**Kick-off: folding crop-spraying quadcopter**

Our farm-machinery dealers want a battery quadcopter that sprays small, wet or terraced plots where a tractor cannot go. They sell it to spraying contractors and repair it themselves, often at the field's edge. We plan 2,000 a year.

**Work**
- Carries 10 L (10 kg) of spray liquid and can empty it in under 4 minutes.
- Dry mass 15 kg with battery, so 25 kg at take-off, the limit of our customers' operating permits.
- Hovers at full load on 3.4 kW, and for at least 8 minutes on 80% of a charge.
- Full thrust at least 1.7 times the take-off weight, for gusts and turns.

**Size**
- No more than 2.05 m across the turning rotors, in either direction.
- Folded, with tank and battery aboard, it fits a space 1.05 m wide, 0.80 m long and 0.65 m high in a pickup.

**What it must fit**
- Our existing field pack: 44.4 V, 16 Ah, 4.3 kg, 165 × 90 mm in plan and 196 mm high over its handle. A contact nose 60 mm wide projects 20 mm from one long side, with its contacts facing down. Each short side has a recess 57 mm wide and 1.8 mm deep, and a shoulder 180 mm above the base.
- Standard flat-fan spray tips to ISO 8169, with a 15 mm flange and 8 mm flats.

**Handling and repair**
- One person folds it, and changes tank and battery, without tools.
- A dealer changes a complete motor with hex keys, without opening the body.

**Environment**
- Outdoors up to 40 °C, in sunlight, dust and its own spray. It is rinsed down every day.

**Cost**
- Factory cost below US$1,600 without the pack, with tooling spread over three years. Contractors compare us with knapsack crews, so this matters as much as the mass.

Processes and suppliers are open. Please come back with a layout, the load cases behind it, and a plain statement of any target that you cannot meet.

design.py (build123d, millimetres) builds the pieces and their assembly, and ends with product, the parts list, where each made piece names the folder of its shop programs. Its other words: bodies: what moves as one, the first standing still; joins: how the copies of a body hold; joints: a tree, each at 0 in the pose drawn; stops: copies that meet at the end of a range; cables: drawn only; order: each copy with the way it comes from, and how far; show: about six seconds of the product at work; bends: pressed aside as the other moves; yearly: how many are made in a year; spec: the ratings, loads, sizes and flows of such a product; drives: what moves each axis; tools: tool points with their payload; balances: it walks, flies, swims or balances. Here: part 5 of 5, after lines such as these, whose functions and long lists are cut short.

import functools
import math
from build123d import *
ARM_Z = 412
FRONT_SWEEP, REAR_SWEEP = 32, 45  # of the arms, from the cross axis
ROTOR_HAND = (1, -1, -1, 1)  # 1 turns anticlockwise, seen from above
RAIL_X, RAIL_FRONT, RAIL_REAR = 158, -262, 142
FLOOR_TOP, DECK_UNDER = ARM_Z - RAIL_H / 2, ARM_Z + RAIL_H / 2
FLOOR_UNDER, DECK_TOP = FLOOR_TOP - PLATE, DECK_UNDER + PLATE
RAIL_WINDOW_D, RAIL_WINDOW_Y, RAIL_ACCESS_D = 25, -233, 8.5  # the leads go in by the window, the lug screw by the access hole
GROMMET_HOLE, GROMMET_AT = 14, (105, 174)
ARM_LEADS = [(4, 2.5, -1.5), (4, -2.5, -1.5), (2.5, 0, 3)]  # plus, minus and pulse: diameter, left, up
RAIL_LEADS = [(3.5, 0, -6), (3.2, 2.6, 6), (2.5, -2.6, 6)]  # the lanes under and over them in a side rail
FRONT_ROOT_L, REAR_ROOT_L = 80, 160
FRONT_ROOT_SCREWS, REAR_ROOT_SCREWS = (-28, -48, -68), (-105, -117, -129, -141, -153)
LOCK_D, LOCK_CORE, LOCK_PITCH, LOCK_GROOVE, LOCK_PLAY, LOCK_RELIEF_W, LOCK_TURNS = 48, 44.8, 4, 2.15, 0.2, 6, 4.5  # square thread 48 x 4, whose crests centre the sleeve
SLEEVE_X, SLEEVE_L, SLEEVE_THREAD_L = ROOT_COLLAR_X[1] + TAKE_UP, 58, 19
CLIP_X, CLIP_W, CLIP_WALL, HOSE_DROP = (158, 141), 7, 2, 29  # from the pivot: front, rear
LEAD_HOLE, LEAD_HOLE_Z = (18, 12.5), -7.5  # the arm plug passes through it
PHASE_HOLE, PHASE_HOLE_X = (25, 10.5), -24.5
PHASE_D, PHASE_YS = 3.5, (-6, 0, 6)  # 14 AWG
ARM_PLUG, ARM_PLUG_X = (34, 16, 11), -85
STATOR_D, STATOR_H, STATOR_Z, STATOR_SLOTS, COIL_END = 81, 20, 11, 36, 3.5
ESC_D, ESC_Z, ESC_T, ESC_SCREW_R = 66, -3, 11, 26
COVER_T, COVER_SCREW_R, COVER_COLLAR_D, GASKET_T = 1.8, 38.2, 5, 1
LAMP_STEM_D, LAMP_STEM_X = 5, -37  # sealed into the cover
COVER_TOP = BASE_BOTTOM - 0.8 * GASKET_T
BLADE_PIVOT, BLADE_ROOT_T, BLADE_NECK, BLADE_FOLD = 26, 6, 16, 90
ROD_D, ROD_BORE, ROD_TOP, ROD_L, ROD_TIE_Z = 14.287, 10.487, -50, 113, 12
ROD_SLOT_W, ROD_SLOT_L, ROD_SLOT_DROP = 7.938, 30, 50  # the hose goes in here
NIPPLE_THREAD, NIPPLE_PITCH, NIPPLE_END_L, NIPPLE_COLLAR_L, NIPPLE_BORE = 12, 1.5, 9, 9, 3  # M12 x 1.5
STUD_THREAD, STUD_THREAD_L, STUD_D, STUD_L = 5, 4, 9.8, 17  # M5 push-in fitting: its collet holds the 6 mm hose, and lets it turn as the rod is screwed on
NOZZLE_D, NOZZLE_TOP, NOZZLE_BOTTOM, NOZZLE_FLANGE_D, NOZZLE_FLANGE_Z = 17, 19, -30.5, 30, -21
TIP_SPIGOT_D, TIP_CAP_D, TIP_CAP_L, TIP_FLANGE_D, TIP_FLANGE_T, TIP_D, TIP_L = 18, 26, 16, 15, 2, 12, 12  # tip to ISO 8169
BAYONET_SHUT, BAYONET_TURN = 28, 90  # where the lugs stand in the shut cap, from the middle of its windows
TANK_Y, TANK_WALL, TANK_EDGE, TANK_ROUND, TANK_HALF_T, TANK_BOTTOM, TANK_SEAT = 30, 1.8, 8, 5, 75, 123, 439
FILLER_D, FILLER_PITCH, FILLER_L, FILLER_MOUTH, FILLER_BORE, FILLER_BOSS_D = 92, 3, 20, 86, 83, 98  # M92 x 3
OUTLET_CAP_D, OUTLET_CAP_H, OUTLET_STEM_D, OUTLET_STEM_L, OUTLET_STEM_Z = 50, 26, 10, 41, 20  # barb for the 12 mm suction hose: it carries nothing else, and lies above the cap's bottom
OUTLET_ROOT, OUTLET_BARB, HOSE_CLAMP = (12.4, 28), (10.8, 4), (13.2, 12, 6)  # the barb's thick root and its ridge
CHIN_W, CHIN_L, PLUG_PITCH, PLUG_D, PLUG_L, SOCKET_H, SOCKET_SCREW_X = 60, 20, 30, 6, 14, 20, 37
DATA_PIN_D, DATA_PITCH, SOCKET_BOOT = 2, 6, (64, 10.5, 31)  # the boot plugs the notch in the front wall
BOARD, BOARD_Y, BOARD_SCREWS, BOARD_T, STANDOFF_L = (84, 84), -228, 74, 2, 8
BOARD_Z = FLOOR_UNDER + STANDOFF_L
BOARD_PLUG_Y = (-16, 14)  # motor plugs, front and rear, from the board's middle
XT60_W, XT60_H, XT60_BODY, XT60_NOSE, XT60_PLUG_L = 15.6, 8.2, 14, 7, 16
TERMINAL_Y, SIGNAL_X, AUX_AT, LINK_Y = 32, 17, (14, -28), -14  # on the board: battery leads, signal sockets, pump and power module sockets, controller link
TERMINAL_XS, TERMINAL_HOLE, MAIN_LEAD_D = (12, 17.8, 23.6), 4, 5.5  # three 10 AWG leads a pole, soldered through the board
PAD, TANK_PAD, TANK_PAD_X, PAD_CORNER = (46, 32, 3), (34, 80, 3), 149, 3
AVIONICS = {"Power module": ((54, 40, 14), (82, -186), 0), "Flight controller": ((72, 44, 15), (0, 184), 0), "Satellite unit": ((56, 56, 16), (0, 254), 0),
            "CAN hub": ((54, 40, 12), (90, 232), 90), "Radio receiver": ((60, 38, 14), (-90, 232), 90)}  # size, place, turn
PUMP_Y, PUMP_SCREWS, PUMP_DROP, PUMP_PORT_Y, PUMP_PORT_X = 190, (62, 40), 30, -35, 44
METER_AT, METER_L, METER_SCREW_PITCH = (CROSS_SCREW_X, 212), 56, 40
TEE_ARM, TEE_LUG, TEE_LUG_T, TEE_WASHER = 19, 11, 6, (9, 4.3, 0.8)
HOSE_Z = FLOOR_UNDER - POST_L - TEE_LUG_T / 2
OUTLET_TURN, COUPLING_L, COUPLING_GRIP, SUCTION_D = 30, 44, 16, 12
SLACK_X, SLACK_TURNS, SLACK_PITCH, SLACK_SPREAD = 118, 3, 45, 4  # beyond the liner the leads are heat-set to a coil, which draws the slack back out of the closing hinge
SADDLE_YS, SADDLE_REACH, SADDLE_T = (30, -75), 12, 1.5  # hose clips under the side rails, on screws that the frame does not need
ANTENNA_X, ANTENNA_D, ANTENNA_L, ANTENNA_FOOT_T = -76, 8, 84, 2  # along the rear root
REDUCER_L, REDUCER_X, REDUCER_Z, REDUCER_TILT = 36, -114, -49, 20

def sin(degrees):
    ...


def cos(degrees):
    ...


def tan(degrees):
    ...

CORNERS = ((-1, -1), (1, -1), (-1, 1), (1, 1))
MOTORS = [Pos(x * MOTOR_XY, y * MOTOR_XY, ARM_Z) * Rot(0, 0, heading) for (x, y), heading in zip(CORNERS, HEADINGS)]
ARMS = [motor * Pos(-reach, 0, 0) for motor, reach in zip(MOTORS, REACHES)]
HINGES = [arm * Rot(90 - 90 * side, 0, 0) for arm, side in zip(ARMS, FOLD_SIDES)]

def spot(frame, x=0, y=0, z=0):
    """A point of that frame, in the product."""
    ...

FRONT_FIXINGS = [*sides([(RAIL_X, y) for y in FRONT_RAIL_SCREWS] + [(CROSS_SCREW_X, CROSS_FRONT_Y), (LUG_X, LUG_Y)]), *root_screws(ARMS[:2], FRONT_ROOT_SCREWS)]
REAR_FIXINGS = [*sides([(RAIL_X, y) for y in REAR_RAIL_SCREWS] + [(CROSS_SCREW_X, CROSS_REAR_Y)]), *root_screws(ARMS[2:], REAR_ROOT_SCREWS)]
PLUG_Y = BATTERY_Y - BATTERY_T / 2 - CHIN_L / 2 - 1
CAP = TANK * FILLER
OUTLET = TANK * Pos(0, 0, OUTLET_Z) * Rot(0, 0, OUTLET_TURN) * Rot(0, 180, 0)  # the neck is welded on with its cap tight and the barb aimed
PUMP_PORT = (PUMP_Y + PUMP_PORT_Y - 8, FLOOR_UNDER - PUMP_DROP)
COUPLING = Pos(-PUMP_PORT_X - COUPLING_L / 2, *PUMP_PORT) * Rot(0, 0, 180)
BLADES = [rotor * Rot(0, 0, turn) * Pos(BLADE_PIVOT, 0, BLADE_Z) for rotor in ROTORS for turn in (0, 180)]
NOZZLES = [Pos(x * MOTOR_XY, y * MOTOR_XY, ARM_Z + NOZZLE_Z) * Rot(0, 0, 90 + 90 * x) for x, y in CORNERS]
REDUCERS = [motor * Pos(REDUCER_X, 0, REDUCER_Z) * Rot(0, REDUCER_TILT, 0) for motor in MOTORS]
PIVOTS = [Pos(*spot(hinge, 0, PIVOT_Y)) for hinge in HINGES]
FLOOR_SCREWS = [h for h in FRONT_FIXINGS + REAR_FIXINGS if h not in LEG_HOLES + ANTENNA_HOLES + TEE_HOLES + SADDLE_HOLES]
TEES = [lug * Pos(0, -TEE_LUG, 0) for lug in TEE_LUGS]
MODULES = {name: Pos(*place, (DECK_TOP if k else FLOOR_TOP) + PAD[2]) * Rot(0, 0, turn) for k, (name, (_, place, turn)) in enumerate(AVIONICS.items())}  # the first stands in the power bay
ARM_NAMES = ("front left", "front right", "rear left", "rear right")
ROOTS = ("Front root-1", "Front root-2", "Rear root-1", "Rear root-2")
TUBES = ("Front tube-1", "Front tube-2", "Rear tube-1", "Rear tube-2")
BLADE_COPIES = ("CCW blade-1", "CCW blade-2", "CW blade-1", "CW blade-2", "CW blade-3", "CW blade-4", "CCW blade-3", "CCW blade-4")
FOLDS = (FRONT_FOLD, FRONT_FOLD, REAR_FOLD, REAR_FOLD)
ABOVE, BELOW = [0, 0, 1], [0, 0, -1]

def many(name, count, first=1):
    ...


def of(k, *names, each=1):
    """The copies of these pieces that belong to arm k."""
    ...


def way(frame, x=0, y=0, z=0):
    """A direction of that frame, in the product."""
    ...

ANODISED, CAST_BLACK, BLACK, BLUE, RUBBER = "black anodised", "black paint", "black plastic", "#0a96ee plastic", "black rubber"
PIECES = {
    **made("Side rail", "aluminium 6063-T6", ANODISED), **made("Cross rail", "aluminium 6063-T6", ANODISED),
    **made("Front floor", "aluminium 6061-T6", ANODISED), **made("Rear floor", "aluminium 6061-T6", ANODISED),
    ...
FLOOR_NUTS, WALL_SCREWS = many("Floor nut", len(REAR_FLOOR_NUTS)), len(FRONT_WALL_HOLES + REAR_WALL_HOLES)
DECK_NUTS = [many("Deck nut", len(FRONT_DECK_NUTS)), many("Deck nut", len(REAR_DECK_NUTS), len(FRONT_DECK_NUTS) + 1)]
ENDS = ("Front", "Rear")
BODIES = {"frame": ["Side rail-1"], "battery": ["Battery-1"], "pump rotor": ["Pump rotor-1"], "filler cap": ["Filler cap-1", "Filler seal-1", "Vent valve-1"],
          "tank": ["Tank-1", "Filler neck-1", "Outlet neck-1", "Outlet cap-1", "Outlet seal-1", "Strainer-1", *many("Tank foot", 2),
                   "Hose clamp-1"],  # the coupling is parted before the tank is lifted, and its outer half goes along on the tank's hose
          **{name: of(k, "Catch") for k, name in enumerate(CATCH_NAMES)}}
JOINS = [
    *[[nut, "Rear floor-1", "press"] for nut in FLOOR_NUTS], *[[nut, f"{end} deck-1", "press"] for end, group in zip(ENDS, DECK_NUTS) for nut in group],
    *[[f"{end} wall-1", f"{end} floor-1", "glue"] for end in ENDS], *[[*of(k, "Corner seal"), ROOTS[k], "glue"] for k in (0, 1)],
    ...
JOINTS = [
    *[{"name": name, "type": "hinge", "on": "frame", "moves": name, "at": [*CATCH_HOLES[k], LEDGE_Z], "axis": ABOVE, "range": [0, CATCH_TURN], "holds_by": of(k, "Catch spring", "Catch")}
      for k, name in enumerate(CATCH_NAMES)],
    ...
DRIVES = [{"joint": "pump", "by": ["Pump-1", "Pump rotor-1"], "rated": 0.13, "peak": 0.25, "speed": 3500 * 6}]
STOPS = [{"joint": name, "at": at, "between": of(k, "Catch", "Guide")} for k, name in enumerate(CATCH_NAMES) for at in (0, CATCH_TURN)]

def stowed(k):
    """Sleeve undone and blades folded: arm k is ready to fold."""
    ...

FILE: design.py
for k, name in enumerate(ARM_NAMES):
    arm, rotor, sleeve = f"{name} arm", f"{name} rotor", f"{name} sleeve"
    BODIES[arm] = [TUBES[k], *of(k, "Arm socket", "Sleeve O-ring", "Hose clip", "Reducer", "Motor base", "Lead bush", "Phase bush", "Arm plug", "Clamp cap", "Speed controller", "Cover gasket", "Base cover", "Stator core",
                                 "Stator winding", "Bearing spacer", "Bore circlip", "Rod boot", "Drop rod", "Nipple", "Nozzle body", "Diaphragm", "Valve spring", "Valve knob",
                                 "Rod tie", "Inlet seal", "Valve plunger", "Tip seal", "Spray tip", "Tip cap", "Hose stud", "Fold washer", "Phase plug", "Thermal pad", "Locating screw", "Arm lamp", "Lead liner"),
                   *of(k, "Controller screw", "Bearing outer ring", "Boot tie", each=2), *of(k, "Tube rivet", "Clamp screw", "Cover screw", each=4)]
    BODIES[sleeve] = of(k, "Lock sleeve")
    BODIES[rotor] = [*of(k, "Rotor cap", "Rotor shaft", "Magnet ring", "Shaft circlip", "Shaft spacer", "Preload washer", "Blade hub", "Hub plate"), *of(k, "Hub screw", each=4),
                     *of(k, "Bearing inner ring", "Blade bush", "Blade O-ring", "Root washer", "Blade washer", "Blade bolt", each=2)]
    JOINS += [[TUBES[k], *of(k, "Arm socket"), "glue"], [TUBES[k], *of(k, "Hose clip"), "press"], [TUBES[k], *of(k, "Clamp cap"), "clamp"], [TUBES[k], *of(k, "Motor base"), "clamp"],
              *[[rivet, TUBES[k], "stake"] for rivet in of(k, "Tube rivet", each=4)],  # blind rivets, pulled from outside
              [*of(k, "Stator core", "Motor base"), "glue"], [*of(k, "Magnet ring", "Rotor cap"), "glue"], [*of(k, "Rotor shaft", "Rotor cap"), "press"],
              *[[outer, *of(k, "Motor base"), "press"] for outer in of(k, "Bearing outer ring", each=2)],
              [*of(k, "Fold washer", "Arm socket"), "glue"], [*of(k, "Phase plug", "Phase bush"), "press"], [*of(k, "Thermal pad", "Speed controller"), "glue"], [*of(k, "Arm lamp", "Base cover"), "glue"],
              [*of(k, "Bore circlip", "Motor base"), "snap"], [*of(k, "Shaft circlip", "Rotor shaft"), "snap"],
              [*of(k, "Lead bush", "Motor base"), "press"], [*of(k, "Phase bush", "Motor base"), "press"],
              [*of(k, "Rod boot", "Base cover"), "press"], [*of(k, "Rod boot", "Drop rod"), "press"], *[[tie, *of(k, "Rod boot"), "clamp"] for tie in of(k, "Boot tie", each=2)],
              [*of(k, "Rod tie", "Drop rod"), "tie"], [*of(k, "Tip cap", "Nozzle body"), "snap"], [*of(k, "Tip seal", "Tip cap"), "press"],
              [*of(k, "Root bush"), ROOTS[k], "press"], [*of(k, "Lead tie", "Root bush"), "clamp"], [*of(k, "Lead liner"), TUBES[k], "press"]]
    JOINTS += [{"name": f"{name} fold", "type": "hinge", "on": "frame", "moves": arm, "at": spot(PIVOTS[k]), "axis": way(HINGES[k], z=1), "range": [0, FOLDS[k]], "after": stowed(k),
                "holds_by": [*of(k, "Fold washer"), ROOTS[k]]},
               {"name": sleeve, "type": "screw", "on": arm, "moves": sleeve, "at": spot(ARMS[k], SLEEVE_X), "axis": way(ARMS[k], x=1), "pitch": LOCK_PITCH,
                "range": [0, 360 * LOCK_TURNS], "comes_out": True, "holds_by": of(k, "Lock pawl", "Lock sleeve")},
               {"name": rotor, "type": "hinge", "on": arm, "moves": rotor, "at": spot(MOTORS[k], z=STATOR_Z), "axis": [0, 0, ROTOR_HAND[k]]}]
    for n in (0, 1):
        blade_name, copy = f"{name} blade {n + 1}", BLADE_COPIES[2 * k + n]
        BODIES[blade_name] = [copy]
        JOINTS.append({"name": blade_name, "type": "hinge", "on": rotor, "moves": blade_name, "at": spot(BLADES[2 * k + n]), "axis": ABOVE, "range": [-BLADE_FOLD, BLADE_FOLD],
                       "holds_by": [*of(2 * k + n, "Blade O-ring"), copy]})
    STOPS.append({"joint": f"{name} fold", "at": FOLDS[k], "between": [*of(k, "Arm socket"), ROOTS[k]]})
    DRIVES.append({"joint": rotor, "by": of(k, "Stator core", "Magnet ring"), "rated": 2.5, "peak": 5, "speed": 4000 * 6})  # direct, 0.095 N m/A; 12.5 kgf at 44.4 V


def put(copies, source=None, travel=30, **more):
    return {"put": copies, **({"from": source, "travel": travel} if source else {}), **more}


def group(name, *steps):
    return {"group": name, "steps": list(steps)}


def arm_steps(k):
    out, valve, name = way(ARMS[k], x=1), way(NOZZLES[k], x=1), ARM_NAMES[k]
    outer, inner, rivets = of(k, "Bearing outer ring", each=2), of(k, "Bearing inner ring", each=2), of(k, "Tube rivet", each=4)
    return [
        group(f"{name} boom", put(of(k, "Arm socket")), put([TUBES[k]], out, 100), put(of(k, "Lead liner"), out, 330), put(rivets[:2], way(ARMS[k], y=-1)), put(rivets[2:], way(ARMS[k], y=1)),
              put(of(k, "Sleeve O-ring"), out, 400), put(of(k, "Fold washer"), way(HINGES[k], z=-1))),
        put([f"@{name} boom"], out, 60), put(of(k, "Fold bush"), way(HINGES[k], z=1)), put(of(k, "Pivot bolt"), ABOVE, 70), put(of(k, "Fold spring"), BELOW), put(of(k, "Pivot nut"), BELOW),
        put(of(k, "Lock sleeve"), path=[way(ARMS[k], x=LOCK_PITCH * LOCK_TURNS + 2), way(ARMS[k], x=380)], lead=LOCK_PITCH, at=spot(ARMS[k])), put(of(k, "Hose clip"), out, 260),
        put(of(k, "Lock pawl"), ABOVE), put(of(k, "Pawl screw"), ABOVE),
        # The bell is balanced with putty in its rim, to grade G6.3
        group(f"{name} bell", put(of(k, "Rotor cap")), put(of(k, "Rotor shaft"), ABOVE, 60), put(of(k, "Magnet ring"), BELOW, 60)),
        group(f"{name} motor", put(of(k, "Motor base")), put(of(k, "Phase bush"), ABOVE), put([outer[0], inner[0]], ABOVE, 50), put(of(k, "Bearing spacer", "Shaft spacer"), ABOVE, 50), put([outer[1], inner[1]], ABOVE),
              put(of(k, "Bore circlip"), ABOVE), put(of(k, "Preload washer"), ABOVE), put(of(k, "Phase plug"), ABOVE, 50),
              put(of(k, "Stator core", "Stator winding"), ABOVE, 50), put([f"@{name} bell"], ABOVE, 60), put(of(k, "Shaft circlip"), BELOW),
              put(of(k, "Speed controller"), BELOW), put(of(k, "Controller screw", each=2), BELOW), put(of(k, "Thermal pad", "Cover gasket"), BELOW), put(of(k, "Base cover"), BELOW),
              put(of(k, "Cover screw", each=4) + of(k, "Arm lamp"), BELOW), put(of(k, "Lead bush"), way(ARMS[k], x=-1), 70)),
        put(of(k, "Arm plug"), out, 70), put([f"@{name} motor"], out, 70), put(of(k, "Clamp cap"), ABOVE, 50), put(of(k, "Locating screw"), ABOVE), put(of(k, "Clamp screw", each=4), ABOVE),
        group(f"{name} tip", put(of(k, "Tip cap")), put(of(k, "Spray tip"), ABOVE), put(of(k, "Tip seal"), ABOVE)),
        group(f"{name} nozzle", put(of(k, "Nozzle body")), put(of(k, "Diaphragm"), valve), put(of(k, "Valve plunger"), valve), put(of(k, "Valve spring"), valve), put(of(k, "Valve knob"), valve),
              put([f"@{name} tip"], BELOW, turn={"at": spot(NOZZLES[k]), "axis": BELOW, "angle": BAYONET_TURN}),
              put(of(k, "Inlet seal"), ABOVE), put(of(k, "Nipple"), ABOVE),
              put(of(k, "Hose stud"), ABOVE), put(of(k, "Drop rod"), ABOVE, 40), put(of(k, "Rod boot"), ABOVE, 40)),
        # The nozzle's threads are locked with sealant; it is turned in the boot until its valve lies across the track, and the ties clamp it so
        put([f"@{name} nozzle"], BELOW, 40), put(of(k, "Boot tie", each=2) + of(k, "Rod tie"), in_place="tied"), put(of(k, "Reducer"), BELOW)]


def root_steps(k):
    name = ARM_NAMES[k]
    return [group(f"{name} lead grip", put(of(k, "Root bush")), put(of(k, "Lead tie"), in_place="tied")),
            group(f"{name} root", put([ROOTS[k]]), put([f"@{name} lead grip"], way(ARMS[k], x=-1))), put([f"@{name} root"], ABOVE, 60)]


def propeller_steps(k):
    """Its blades are a weighed pair, within 0.1 g. It is built on a mandrel and trimmed at the heavier tip to 15 g mm (grade G16), and is changed only as a whole."""
    name = f"{ARM_NAMES[k]} propeller"
    return [group(name, put(of(k, "Blade hub")), *[put(of(k, piece, each=2), ABOVE) for piece in ("Blade bush", "Blade O-ring", "Root washer")], put(list(BLADE_COPIES[2 * k:2 * k + 2]), ABOVE),
                  put(of(k, "Blade washer", each=2), ABOVE), put(of(k, "Hub plate"), ABOVE), put(of(k, "Blade bolt", each=2), ABOVE)),
            put([f"@{name}"], ABOVE), put(of(k, "Hub screw", each=4), ABOVE)]


ORDER = [
    put(["Front floor-1"]), put(many("Standoff", 4), BELOW), put(many("Drain valve", 2), ABOVE), put(many("Side rail", 2), ABOVE),
    group("rear floor", put(["Rear floor-1"]), put(FLOOR_NUTS, ABOVE), put(many("Grommet", 2), ABOVE)), put(["@rear floor"], BELOW),
    group("nose", put(["Cross rail-1"]), put(["Camera-1"], [0, 1, 0]), put(many("Camera screw", 2), [0, 1, 0])), put(["@nose"], ABOVE, 60),
    *root_steps(0), *root_steps(1), *[put(of(k, "Lug screw"), [side, 0, 0]) for k, side in enumerate((-1, 1))],  # round the power bay, lugs, floor and deck are bedded in sealant
    put(many("Rail cap", 2), [0, 1, 0], RAIL_REAR - RAIL_FRONT + 10), put(many("Rail bush", 2), [0, 1, 0]), *[put(of(k, "Window grommet"), [-side, 0, 0]) for k, side in enumerate((-1, 1))],
    put(["Cross rail-2"], ABOVE, 60), *root_steps(2), *root_steps(3), *[put(of(k, "Ear screw", each=2), [side, 0, 0]) for k, side in enumerate((-1, 1))],
    put(many("Floor screw", len(FLOOR_SCREWS)), BELOW), *[put(of(k, "Corner seal"), way(ARMS[k], x=-1), 40) for k in (0, 1)],
    put(many("Hose saddle", 4), BELOW), put(many("Saddle screw", 4), BELOW), put(many("Root screw", 2), ABOVE),

    put(many("Antenna", 2), BELOW), put(many("Antenna screw", 2), BELOW), put(many("Leg block", 4), ABOVE, 60),
    put(["Distribution board-1", "Battery socket-1"], ABOVE, 60), *[put(of(k, "Motor socket", "Motor plug"), ABOVE) for k in range(4)],
    put(["Damping pad-1", "Socket seal-1"], ABOVE, 60), put(["Power module-1"], ABOVE, 60),
    put(many("Board screw", 4), ABOVE), put(many("Socket screw", 2), BELOW), put(["Front wall-1", "Rear wall-1"], ABOVE, 60), put(many("Wall screw", WALL_SCREWS), BELOW),
    *[group(f"{end} deck", put([f"{end} deck-1"]), put(nuts, BELOW)) for end, nuts in zip(ENDS, DECK_NUTS)], put(["@Front deck"], ABOVE), put(["@Rear deck"], ABOVE),
    put(many("Deck screw", len(FRONT_FIXINGS + REAR_FIXINGS)) + many("Wall screw", WALL_SCREWS, WALL_SCREWS + 1), ABOVE),
    put(["Battery cradle-1", "Flow meter-1"], BELOW), put(["Pump-1", "Pump rotor-1"], BELOW), put(many("Cradle screw", 4) + many("Pump screw", 6), BELOW, 70),
    put(many("Cradle nut", 4) + many("Battery pad", 2), ABOVE),
    put(many("Leg socket", 4), BELOW), put(many("Leg screw", 8), BELOW), put(many("Block bolt", 8), BELOW, 70), put(many("Block nut", 8), ABOVE),
    *[step for k in (0, 1) for step in (group(f"leg {k + 1}", put(of(k, "Leg")), put(of(k, "Skid sleeve", each=2), along=f"Leg-{k + 1}")), put([f"@leg {k + 1}"], BELOW, 50))],
    put(many("Leg bolt", 4), [0, -1, 0], 40), put(many("Leg nut", 4), [0, 1, 0], 15),
    *[put(many(name, 3), BELOW) for name in ("Tee post", "Tee", "Tee washer", "Tee screw")], put(["Tank coupling-1"], way(COUPLING, x=1)),
    put(many("Guide", 4), ABOVE),
    *[step for k in range(4) for step in arm_steps(k)],
    put([*many("Damping pad", len(AVIONICS) - 1, 2), *many("Tank pad", 2), "Bay lid-1", "Bulkhead-1", "Rear seal-1"], ABOVE), put(["Front seal-1"], ABOVE, 50),
    put([f"{name}-1" for name in list(AVIONICS)[1:]], ABOVE),
    put(["Front canopy-1"], ABOVE, 110), put(many("Side spacer", 2), BELOW, 40), put(many("Nose screw", 2), [0, -1, 0]),
    put(["Side screw-1"], [-1, 0, 0]), put(["Side screw-2"], [1, 0, 0]),
    group("filler cap", put(["Filler cap-1"]), put(["Filler seal-1"], way(CAP, z=-1)), put(["Vent valve-1"], way(CAP, z=1))),
    group("outlet", put(["Outlet cap-1"]), put(["Outlet seal-1"], ABOVE), put(["Strainer-1"], ABOVE), put(["Outlet neck-1"], ABOVE, 40)),
    group("tank", put(["Tank-1"]), put(["Filler neck-1"], way(CAP, z=1)), put(many("Tank foot", 2), BELOW), put(["@outlet"], BELOW, 40), put(["@filler cap"], way(CAP, z=1)),
          put(["Hose clamp-1"], way(OUTLET, y=1))),
    put(["@tank"], ABOVE, 400), put(["Battery-1"], ABOVE, 220),
    # The catches are fitted with the guides and turned shut over tank and battery
    put(many("Catch spring", 4), ABOVE, 10), put(many("Catch", 2), ABOVE), put(many("Catch", 2, 3), [0, 1, 0], 12), put(many("Catch bush", 4), ABOVE), put(many("Catch washer", 4), ABOVE, 10),
    put(many("Catch screw", 4), ABOVE),
    put(["Rear canopy-1"], ABOVE, 110), put(many("Tail screw", 4), ABOVE, 60),
    *[step for k in range(4) for step in propeller_steps(k)]]


def run(body, corners, radius):
    """Cable points along straight runs between these corners, with a bend of that radius at each."""
    corners = [Vector(p) for p in corners]
    ways = [(b - a).normalized() for a, b in zip(corners, corners[1:])]
    points = [(corners[0], ways[0])]
    for corner, before, after in zip(corners[1:], ways, ways[1:]):
        lead = radius * tan(before.get_angle(after) / 2)
        points += [(corner - before * lead, before), (corner + after * lead, after)] if lead > 0.3 else []
    return [[body, [round(v, 2) for v in at], [round(v, 4) for v in heading]] for at, heading in [*points, (corners[-1], ways[-1])]]


def beside(corners, left, up):
    """The corners of a lead that lies so far to the left of a bundle's middle, and so far above it."""
    normals = [Vector(a[1] - b[1], b[0] - a[0], 0).normalized() for a, b in zip(corners, corners[1:])]
    mitres = [(a + b) / (1 + a.dot(b)) for a, b in zip(normals[:1] + normals, normals + normals[-1:])]
    return [Vector(p) + mitre * left + Vector(0, 0, up) for p, mitre in zip(corners, mitres)]


def cable(d, finish, *runs):
    return {"d": d, "finish": finish, "through": [point for points in runs for point in points]}


def lead(d, corners, finish=RUBBER, side=1, body="frame"):
    return cable(d, finish, run(body, [(side * x, y, z) for x, y, z in corners], 3.3 * d))


def through_rail(entry, end):
    """Through the right side rail's window, that far ahead of its middle, and out at the rear end."""
    return [(128, RAIL_WINDOW_Y - entry, ARM_Z), (RAIL_X, RAIL_WINDOW_Y - entry, ARM_Z), (RAIL_X, end, ARM_Z)]


def coiled(body, arm, left, up):
    """A lead's loose turns in the arm tube; the last sinks to the arm plug. They hold 80 mm of slack, and the fold takes 49."""
    def at(turn):
        spread = 1 + (SLACK_SPREAD - 1) * sin(90 * min(1, turn, SLACK_TURNS - turn)) ** 2
        sunk = LEAD_HOLE_Z * sin(90 * max(0, turn + 1 - SLACK_TURNS)) ** 2
        return (arm * Pos(0, 0, sunk) * Rot(360 * turn, 0, 0) * Pos(SLACK_X + turn * SLACK_PITCH, spread * left, spread * up)).position

    return [[body, [round(v, 2) for v in at(k / 8)], [round(v, 4) for v in (at(k / 8 + 0.001) - at(k / 8)).normalized()]] for k in range(8 * SLACK_TURNS + 1)]


RED, CLEAR, SIGNAL = "red rubber", "clear", "grey rubber"
BOARD_FACE, PORT_Z = BOARD_Z + BOARD_T, DECK_TOP + PAD[2] + 4
SADDLE_Z = FLOOR_UNDER - 4.2 - SADDLE_T


def arm_cables(k):
    side, arm, y = CORNERS[k][0], f"{ARM_NAMES[k]} arm", BOARD_Y + BOARD_PLUG_Y[k // 2]
    plug = (BOARD[0] / 2 + XT60_PLUG_L, y, BOARD_FACE + XT60_H / 2 + 1.5)
    inside = [spot(ARMS[1], -FRONT_ROOT_L - 2)] if k < 2 else [(88, y, ARM_Z), *through_rail(3.6, RAIL_X)]
    trunk = [*[(side * x, y, z) for x, y, z in [plug, (68, y, plug[2]), *inside]], spot(ARMS[k], -12)]
    near, far = (ARM_PLUG_X + end * ARM_PLUG[0] / 2 for end in (-1, 1))
    for (d, left, up), finish in zip(ARM_LEADS, (RED, RUBBER, SIGNAL)):
        corners = beside(trunk, left, up)
        if finish == SIGNAL:
            corners[:2] = [(side * SIGNAL_X, y, BOARD_FACE + 5), (side * SIGNAL_X, y, ARM_Z + 4), (side * 68, y, ARM_Z + 4)]
        yield cable(d, finish, run("frame", corners, 3.3 * d), run(arm, [spot(ARMS[k], x, left, up) for x in (36, SLACK_X - 10)], 0), coiled(arm, ARMS[k], left, up),
                    run(arm, [spot(MOTORS[k], x, left, LEAD_HOLE_Z + up) for x in (near - 1, near)], 0))
        yield lead(d, [spot(MOTORS[k], x, left, LEAD_HOLE_Z + up) for x in (far, -ESC_D / 2)], finish, body=arm)
    yield lead(1.2, [spot(MOTORS[k], x, 0, z) for x, z in ((LAMP_STEM_X, COVER_TOP + GASKET_T), (LAMP_STEM_X, ESC_Z - ESC_T + 1.5), (-ESC_D / 2, ESC_Z - ESC_T + 1.5))], SIGNAL, body=arm)
    for across in PHASE_YS:
        yield lead(PHASE_D, [spot(MOTORS[k], PHASE_HOLE_X - out, across, STATOR_Z - 2) for out in (2, 9)], body=arm)


def arm_hoses(k):
    side, arm, tee, clip = CORNERS[k][0], f"{ARM_NAMES[k]} arm", TEES[2], CLIP_X[k // 2]
    if k < 2:
        x = RAIL_X - SADDLE_REACH
        start = [spot(tee, TEE_ARM - 6), spot(tee, (tee.position.X - x) / cos(REAR_SWEEP)), (x, 100, SADDLE_Z), (x, -90, SADDLE_Z), (104, -165, 378), (104, -262, 378)]
    else:
        start = [spot(tee, 6 - TEE_ARM), spot(tee, -2 * TEE_ARM)]
    reach = REDUCER_L / 2
    along = [spot(ARMS[k], clip - 8, 0, -HOSE_DROP), spot(REDUCERS[k], (-HOSE_DROP - REDUCER_Z) / -sin(REDUCER_TILT)), spot(REDUCERS[k], 6 - reach)]
    yield cable(8, CLEAR, run("frame", [(side * x, y, z) for x, y, z in start], 30), run(arm, along, 120))
    stud = ROD_TOP - ROD_L + NIPPLE_END_L + STUD_L - 6
    yield cable(6, CLEAR, run(arm, [spot(REDUCERS[k], reach - 6), spot(REDUCERS[k], 88), spot(MOTORS[k], z=ROD_TOP - ROD_SLOT_DROP - 8), spot(MOTORS[k], z=stud)], 20))


def lane(n, side, start, end, finish):
    """A lead from the power bay to the rear bay, in that lane of a side rail. Its start and end are given for the right side."""
    d, left, up = RAIL_LEADS[n]
    start, rail, end = ([(side * x, y, z) for x, y, z in corners] for corners in (start, through_rail(2.4, RAIL_REAR + 8), end))
    return cable(d, finish, run("frame", [*start, *beside(rail, left, up), *end], 3.3 * d))


def riser(x, y, z):
    """Up through the rear deck's window."""
    return [(x, y, z), (x, y, PORT_Z)]


# Supply rails
#   44.4 V (50.4 full): battery, through its switch and fuse, the anti-spark connector (300 A peak) and three 10 AWG leads a pole, soldered through the distribution board;
#   76 A in hover, 222 A at full throttle (5 N m at 4000 rpm and 85% efficiency on all four rotors), 74 A a lead.
#   44.4 V, fused 5 A each: from the board to the pump (1.4 A) and to the power module (0.5 A).
#   5 V 3 A: power module to the CAN hub, from there to the flight controller (1 A), and on to satellite unit and flow meter.
#   12 V 3 A: power module to the CAN hub, from there to the radio receiver, and on to camera and lamp.
# Loads
#   Each rotor: an 80 A speed controller in its motor base and a keyed plug on three 14 AWG phase leads; two 12 AWG leads from an XT60 plug (19 A in hover, 55 A at 4000 rpm), and a
#   three-core pulse lead from the board, which the flight controller's link feeds. All three part at the arm plug, so that a motor comes off with its five clamp screws.
#   No brake or encoder: the controller reads the rotor's angle from the windings. It also feeds the lamp under it, 5 V 0.1 A on a two-core lead.
#   Pump: its own driver, on a three-core lead (supply, return, pulse) from the board. Flow meter: pulses to the flight controller.
#   Battery gauge: the pack sends cell voltages, current and temperature over two CAN pins and a twisted pair to the CAN hub; on these the flight controller warns, returns and lands.
#   Stop: disarming by radio ends the pulses, and the battery's switch cuts all rails.
# Each motor lead is gripped in its root bush and in the motor base. Grommets and bushes keep it off the rails' edges, the liner off the rivets, and a braid guards it in the hinge.
# A hose or lead is drawn up to its fitting or socket; signal plugs, and the braid, are left out
AUX_Y, (RISER_X, RISER_Y) = BOARD_Y + AUX_AT[1], GROMMET_AT
LOW, HIGH = (ARM_Z + up for _, _, up in RAIL_LEADS[:2])
MODULE_X, MODULE_Y, MODULE_Z = spot(MODULES["Power module"], y=-AVIONICS["Power module"][0][1] / 2, z=4)
BOOT_Y, BOOT_Z = PLUG_Y - CHIN_L / 2 - 0.5 - SOCKET_BOOT[1], FLOOR_TOP + SOCKET_BOOT[2] - 4
CABLES = [
    *[lead(MAIN_LEAD_D, [(x, BOOT_Y, BOOT_Z), (x, BOARD_Y + TERMINAL_Y, BOOT_Z), (x, BOARD_Y + TERMINAL_Y, BOARD_FACE)], finish, side)
      for side, finish in ((-1, RUBBER), (1, RED)) for x in TERMINAL_XS],
    lane(0, 1, [(0, BOOT_Y, BOOT_Z), (0, -204, BOOT_Z), (75, -204, BOOT_Z), (104, -213, LOW), (117, -231, LOW)], [*riser(110, 184, LOW), (105, 205, PORT_Z)], SIGNAL),  # battery gauge to hub
    *[each for k in range(4) for each in (*arm_cables(k), *arm_hoses(k))],
    lead(3.5, [(AUX_AT[0], AUX_Y, BOARD_FACE + 5), (AUX_AT[0], AUX_Y, 426), (MODULE_X - 18, -229, 426), (MODULE_X - 18, -229, MODULE_Z), (MODULE_X - 18, MODULE_Y, MODULE_Z)], RED),  # power module
    *[lane(n, 1, [(MODULE_X + x, MODULE_Y, MODULE_Z), (MODULE_X + x, y, MODULE_Z), (MODULE_X + x, y, HIGH)], [*riser(*up, HIGH), (up[0] - 5, 205, PORT_Z)], RED)
      for n, x, y, up in ((1, 3, -227, (99, 184)), (2, -3, -232, (104, 193)))],  # power module to hub, 5 V and 12 V
    lane(1, -1, [(0, BOARD_Y + LINK_Y, BOARD_FACE + 5), (0, BOARD_Y + LINK_Y, HIGH + 4), (90, -228, HIGH + 2)], [(104, 193, HIGH), (104, 193, PORT_Z + 7), (70, 184, PORT_Z + 4), (36, 184, PORT_Z)], SIGNAL),  # board to flight controller
    lane(2, -1, [(0, -289.5, 421), (0, -276, 421), (50, -276, 427), (70, -222, 427), (100, -222, HIGH)], [*riser(99, 184, HIGH), (98, 202, PORT_Z)], RUBBER),  # camera to radio receiver
    *[lead(3, [(24, 206, PORT_Z), (24, 216, PORT_Z), (end, 216, PORT_Z)], SIGNAL, side) for side, end in ((1, 70), (-1, 71))],  # flight controller to hub and receiver
    lead(3, [(0, 206, PORT_Z), (0, 226, PORT_Z)], SIGNAL),  # satellite unit
    lead(3, [(70, 232, PORT_Z), (50, 232, PORT_Z), (36, 221, PORT_Z + 3.2), (-36, 221, PORT_Z + 3.2), (-50, 232, PORT_Z), (-71, 232, PORT_Z)], RED),  # hub to receiver
    lane(0, -1, [(AUX_AT[0], AUX_Y, BOARD_FACE + 5), (AUX_AT[0], AUX_Y, 427), (30, -226, 427), (70, -226, LOW)],
         [(RISER_X - 1.5, RISER_Y, 404), (RISER_X - 1.5, RISER_Y, 362), (21, PUMP_Y + 36, PUMP_PORT[1])], RUBBER),  # pump
    lead(2.5, [(36, 184, PORT_Z), (80, 184, PORT_Z), (RISER_X - 1.5, RISER_Y, PORT_Z), (RISER_X - 1.5, RISER_Y, 377), (METER_AT[0] + 10, METER_AT[1] - 10, 377)], SIGNAL),  # flow meter
    *[lead(1.8, [*start, (RISER_X + 2.5, RISER_Y + 1, PORT_Z), (RISER_X + 2.5, RISER_Y + 1, 380), (160, 186, 383), spot(ARMS[3], REAR_ROOT_SCREWS[1] + 6, 5.5, FLOOR_UNDER - ARM_Z - 1.3)], side=side)
      for side, start in ((-1, [(86, 202, PORT_Z), (86, 180, PORT_Z)]), (1, [(-80, 202, PORT_Z), (-80, 152, PORT_Z), (85, 152, PORT_Z)]))],  # antennas
    lead(SUCTION_D, [*[spot(OUTLET, 0, y, OUTLET_STEM_Z) for y in (OUTLET_ROOT[1], OUTLET_STEM_L + 45)], (-135, PUMP_PORT[0], 290), (-135, *PUMP_PORT), spot(COUPLING, COUPLING_L / 2 - 6)], CLEAR),  # suction
    lead(8, [(PUMP_PORT_X - 6, *PUMP_PORT), (METER_AT[0], *PUMP_PORT), (METER_AT[0], 177, HOSE_Z), (METER_AT[0], METER_AT[1] - METER_L / 2 + 6, HOSE_Z)], CLEAR),
    lead(8, [(METER_AT[0], METER_AT[1] + METER_L / 2 - 6, HOSE_Z), spot(TEES[0], y=6 - TEE_ARM)], CLEAR),
    *[lead(8, [spot(TEES[0], side * (TEE_ARM - 6)), spot(tee, y=(tee.position.Y - TEES[0].position.Y) / sin(REAR_SWEEP), z=ANTENNA_FOOT_T), spot(tee, y=6 - TEE_ARM)], CLEAR)
      for side, tee in zip((-1, 1), TEES[1:])]]

SPIN = {f"{name} rotor": angle for name, angle in zip(ARM_NAMES, (1800, 1800, 1788, 1788))}  # the rear blades come to rest clear of the front motors
STOW = {joint: value for k in range(4) for joint, value in stowed(k).items()}
FOLD = [{f"{ARM_NAMES[k]} fold": FOLDS[k] for k in pair} for pair in ((0, 1), (2, 3))]

product = {
    "name": "Folding 10-litre crop-spraying quadcopter",
    "yearly": 2000,
    "pieces": PIECES,
    "bodies": BODIES,
    "joins": JOINS,
    "joints": JOINTS,
    "stops": STOPS,
    "bends": [of(k, "Lock pawl", "Lock sleeve") for k in range(4)],
    "drives": DRIVES,
    "tools": [{"on": "Tank-1", "at": [0, TANK_Y, 330], "payload_kg": 10}],
    "balances": True,
    "cables": CABLES,
    "order": ORDER,
    "show": [{"move": {**SPIN, "pump": 3600}, "seconds": 3}, {"move": STOW, "seconds": 1}, *[{"move": pair, "seconds": 1} for pair in FOLD],
             *[{"move": dict.fromkeys(joints, 0), "seconds": 0.6} for joints in (*reversed(FOLD), STOW)]],
    "spec": {"grams": 15000, "volts": 44.4, "watts": 3400,  # 25 kg at take-off, less 10 L of water
             "loads": [{"on": "Motor base-1", "newtons": 125, "way": ABOVE}],  # a rotor's full thrust
             "flows": [{"of": "water", "bar": 0.05, "in": spot(CAP, x=FILLER_BORE / 4, z=FILLER_L - 5), "out": spot(OUTLET, 0, OUTLET_ROOT[1] - 4, OUTLET_STEM_Z), "bore": 5},
                       {"of": "water", "bar": 3, "in": spot(NOZZLES[0], z=NOZZLE_TOP + NIPPLE_COLLAR_L + NIPPLE_END_L - STUD_THREAD_L - 1), "out": spot(NOZZLES[0], z=NOZZLE_BOTTOM - TIP_L + 3), "bore": 1}]},
}
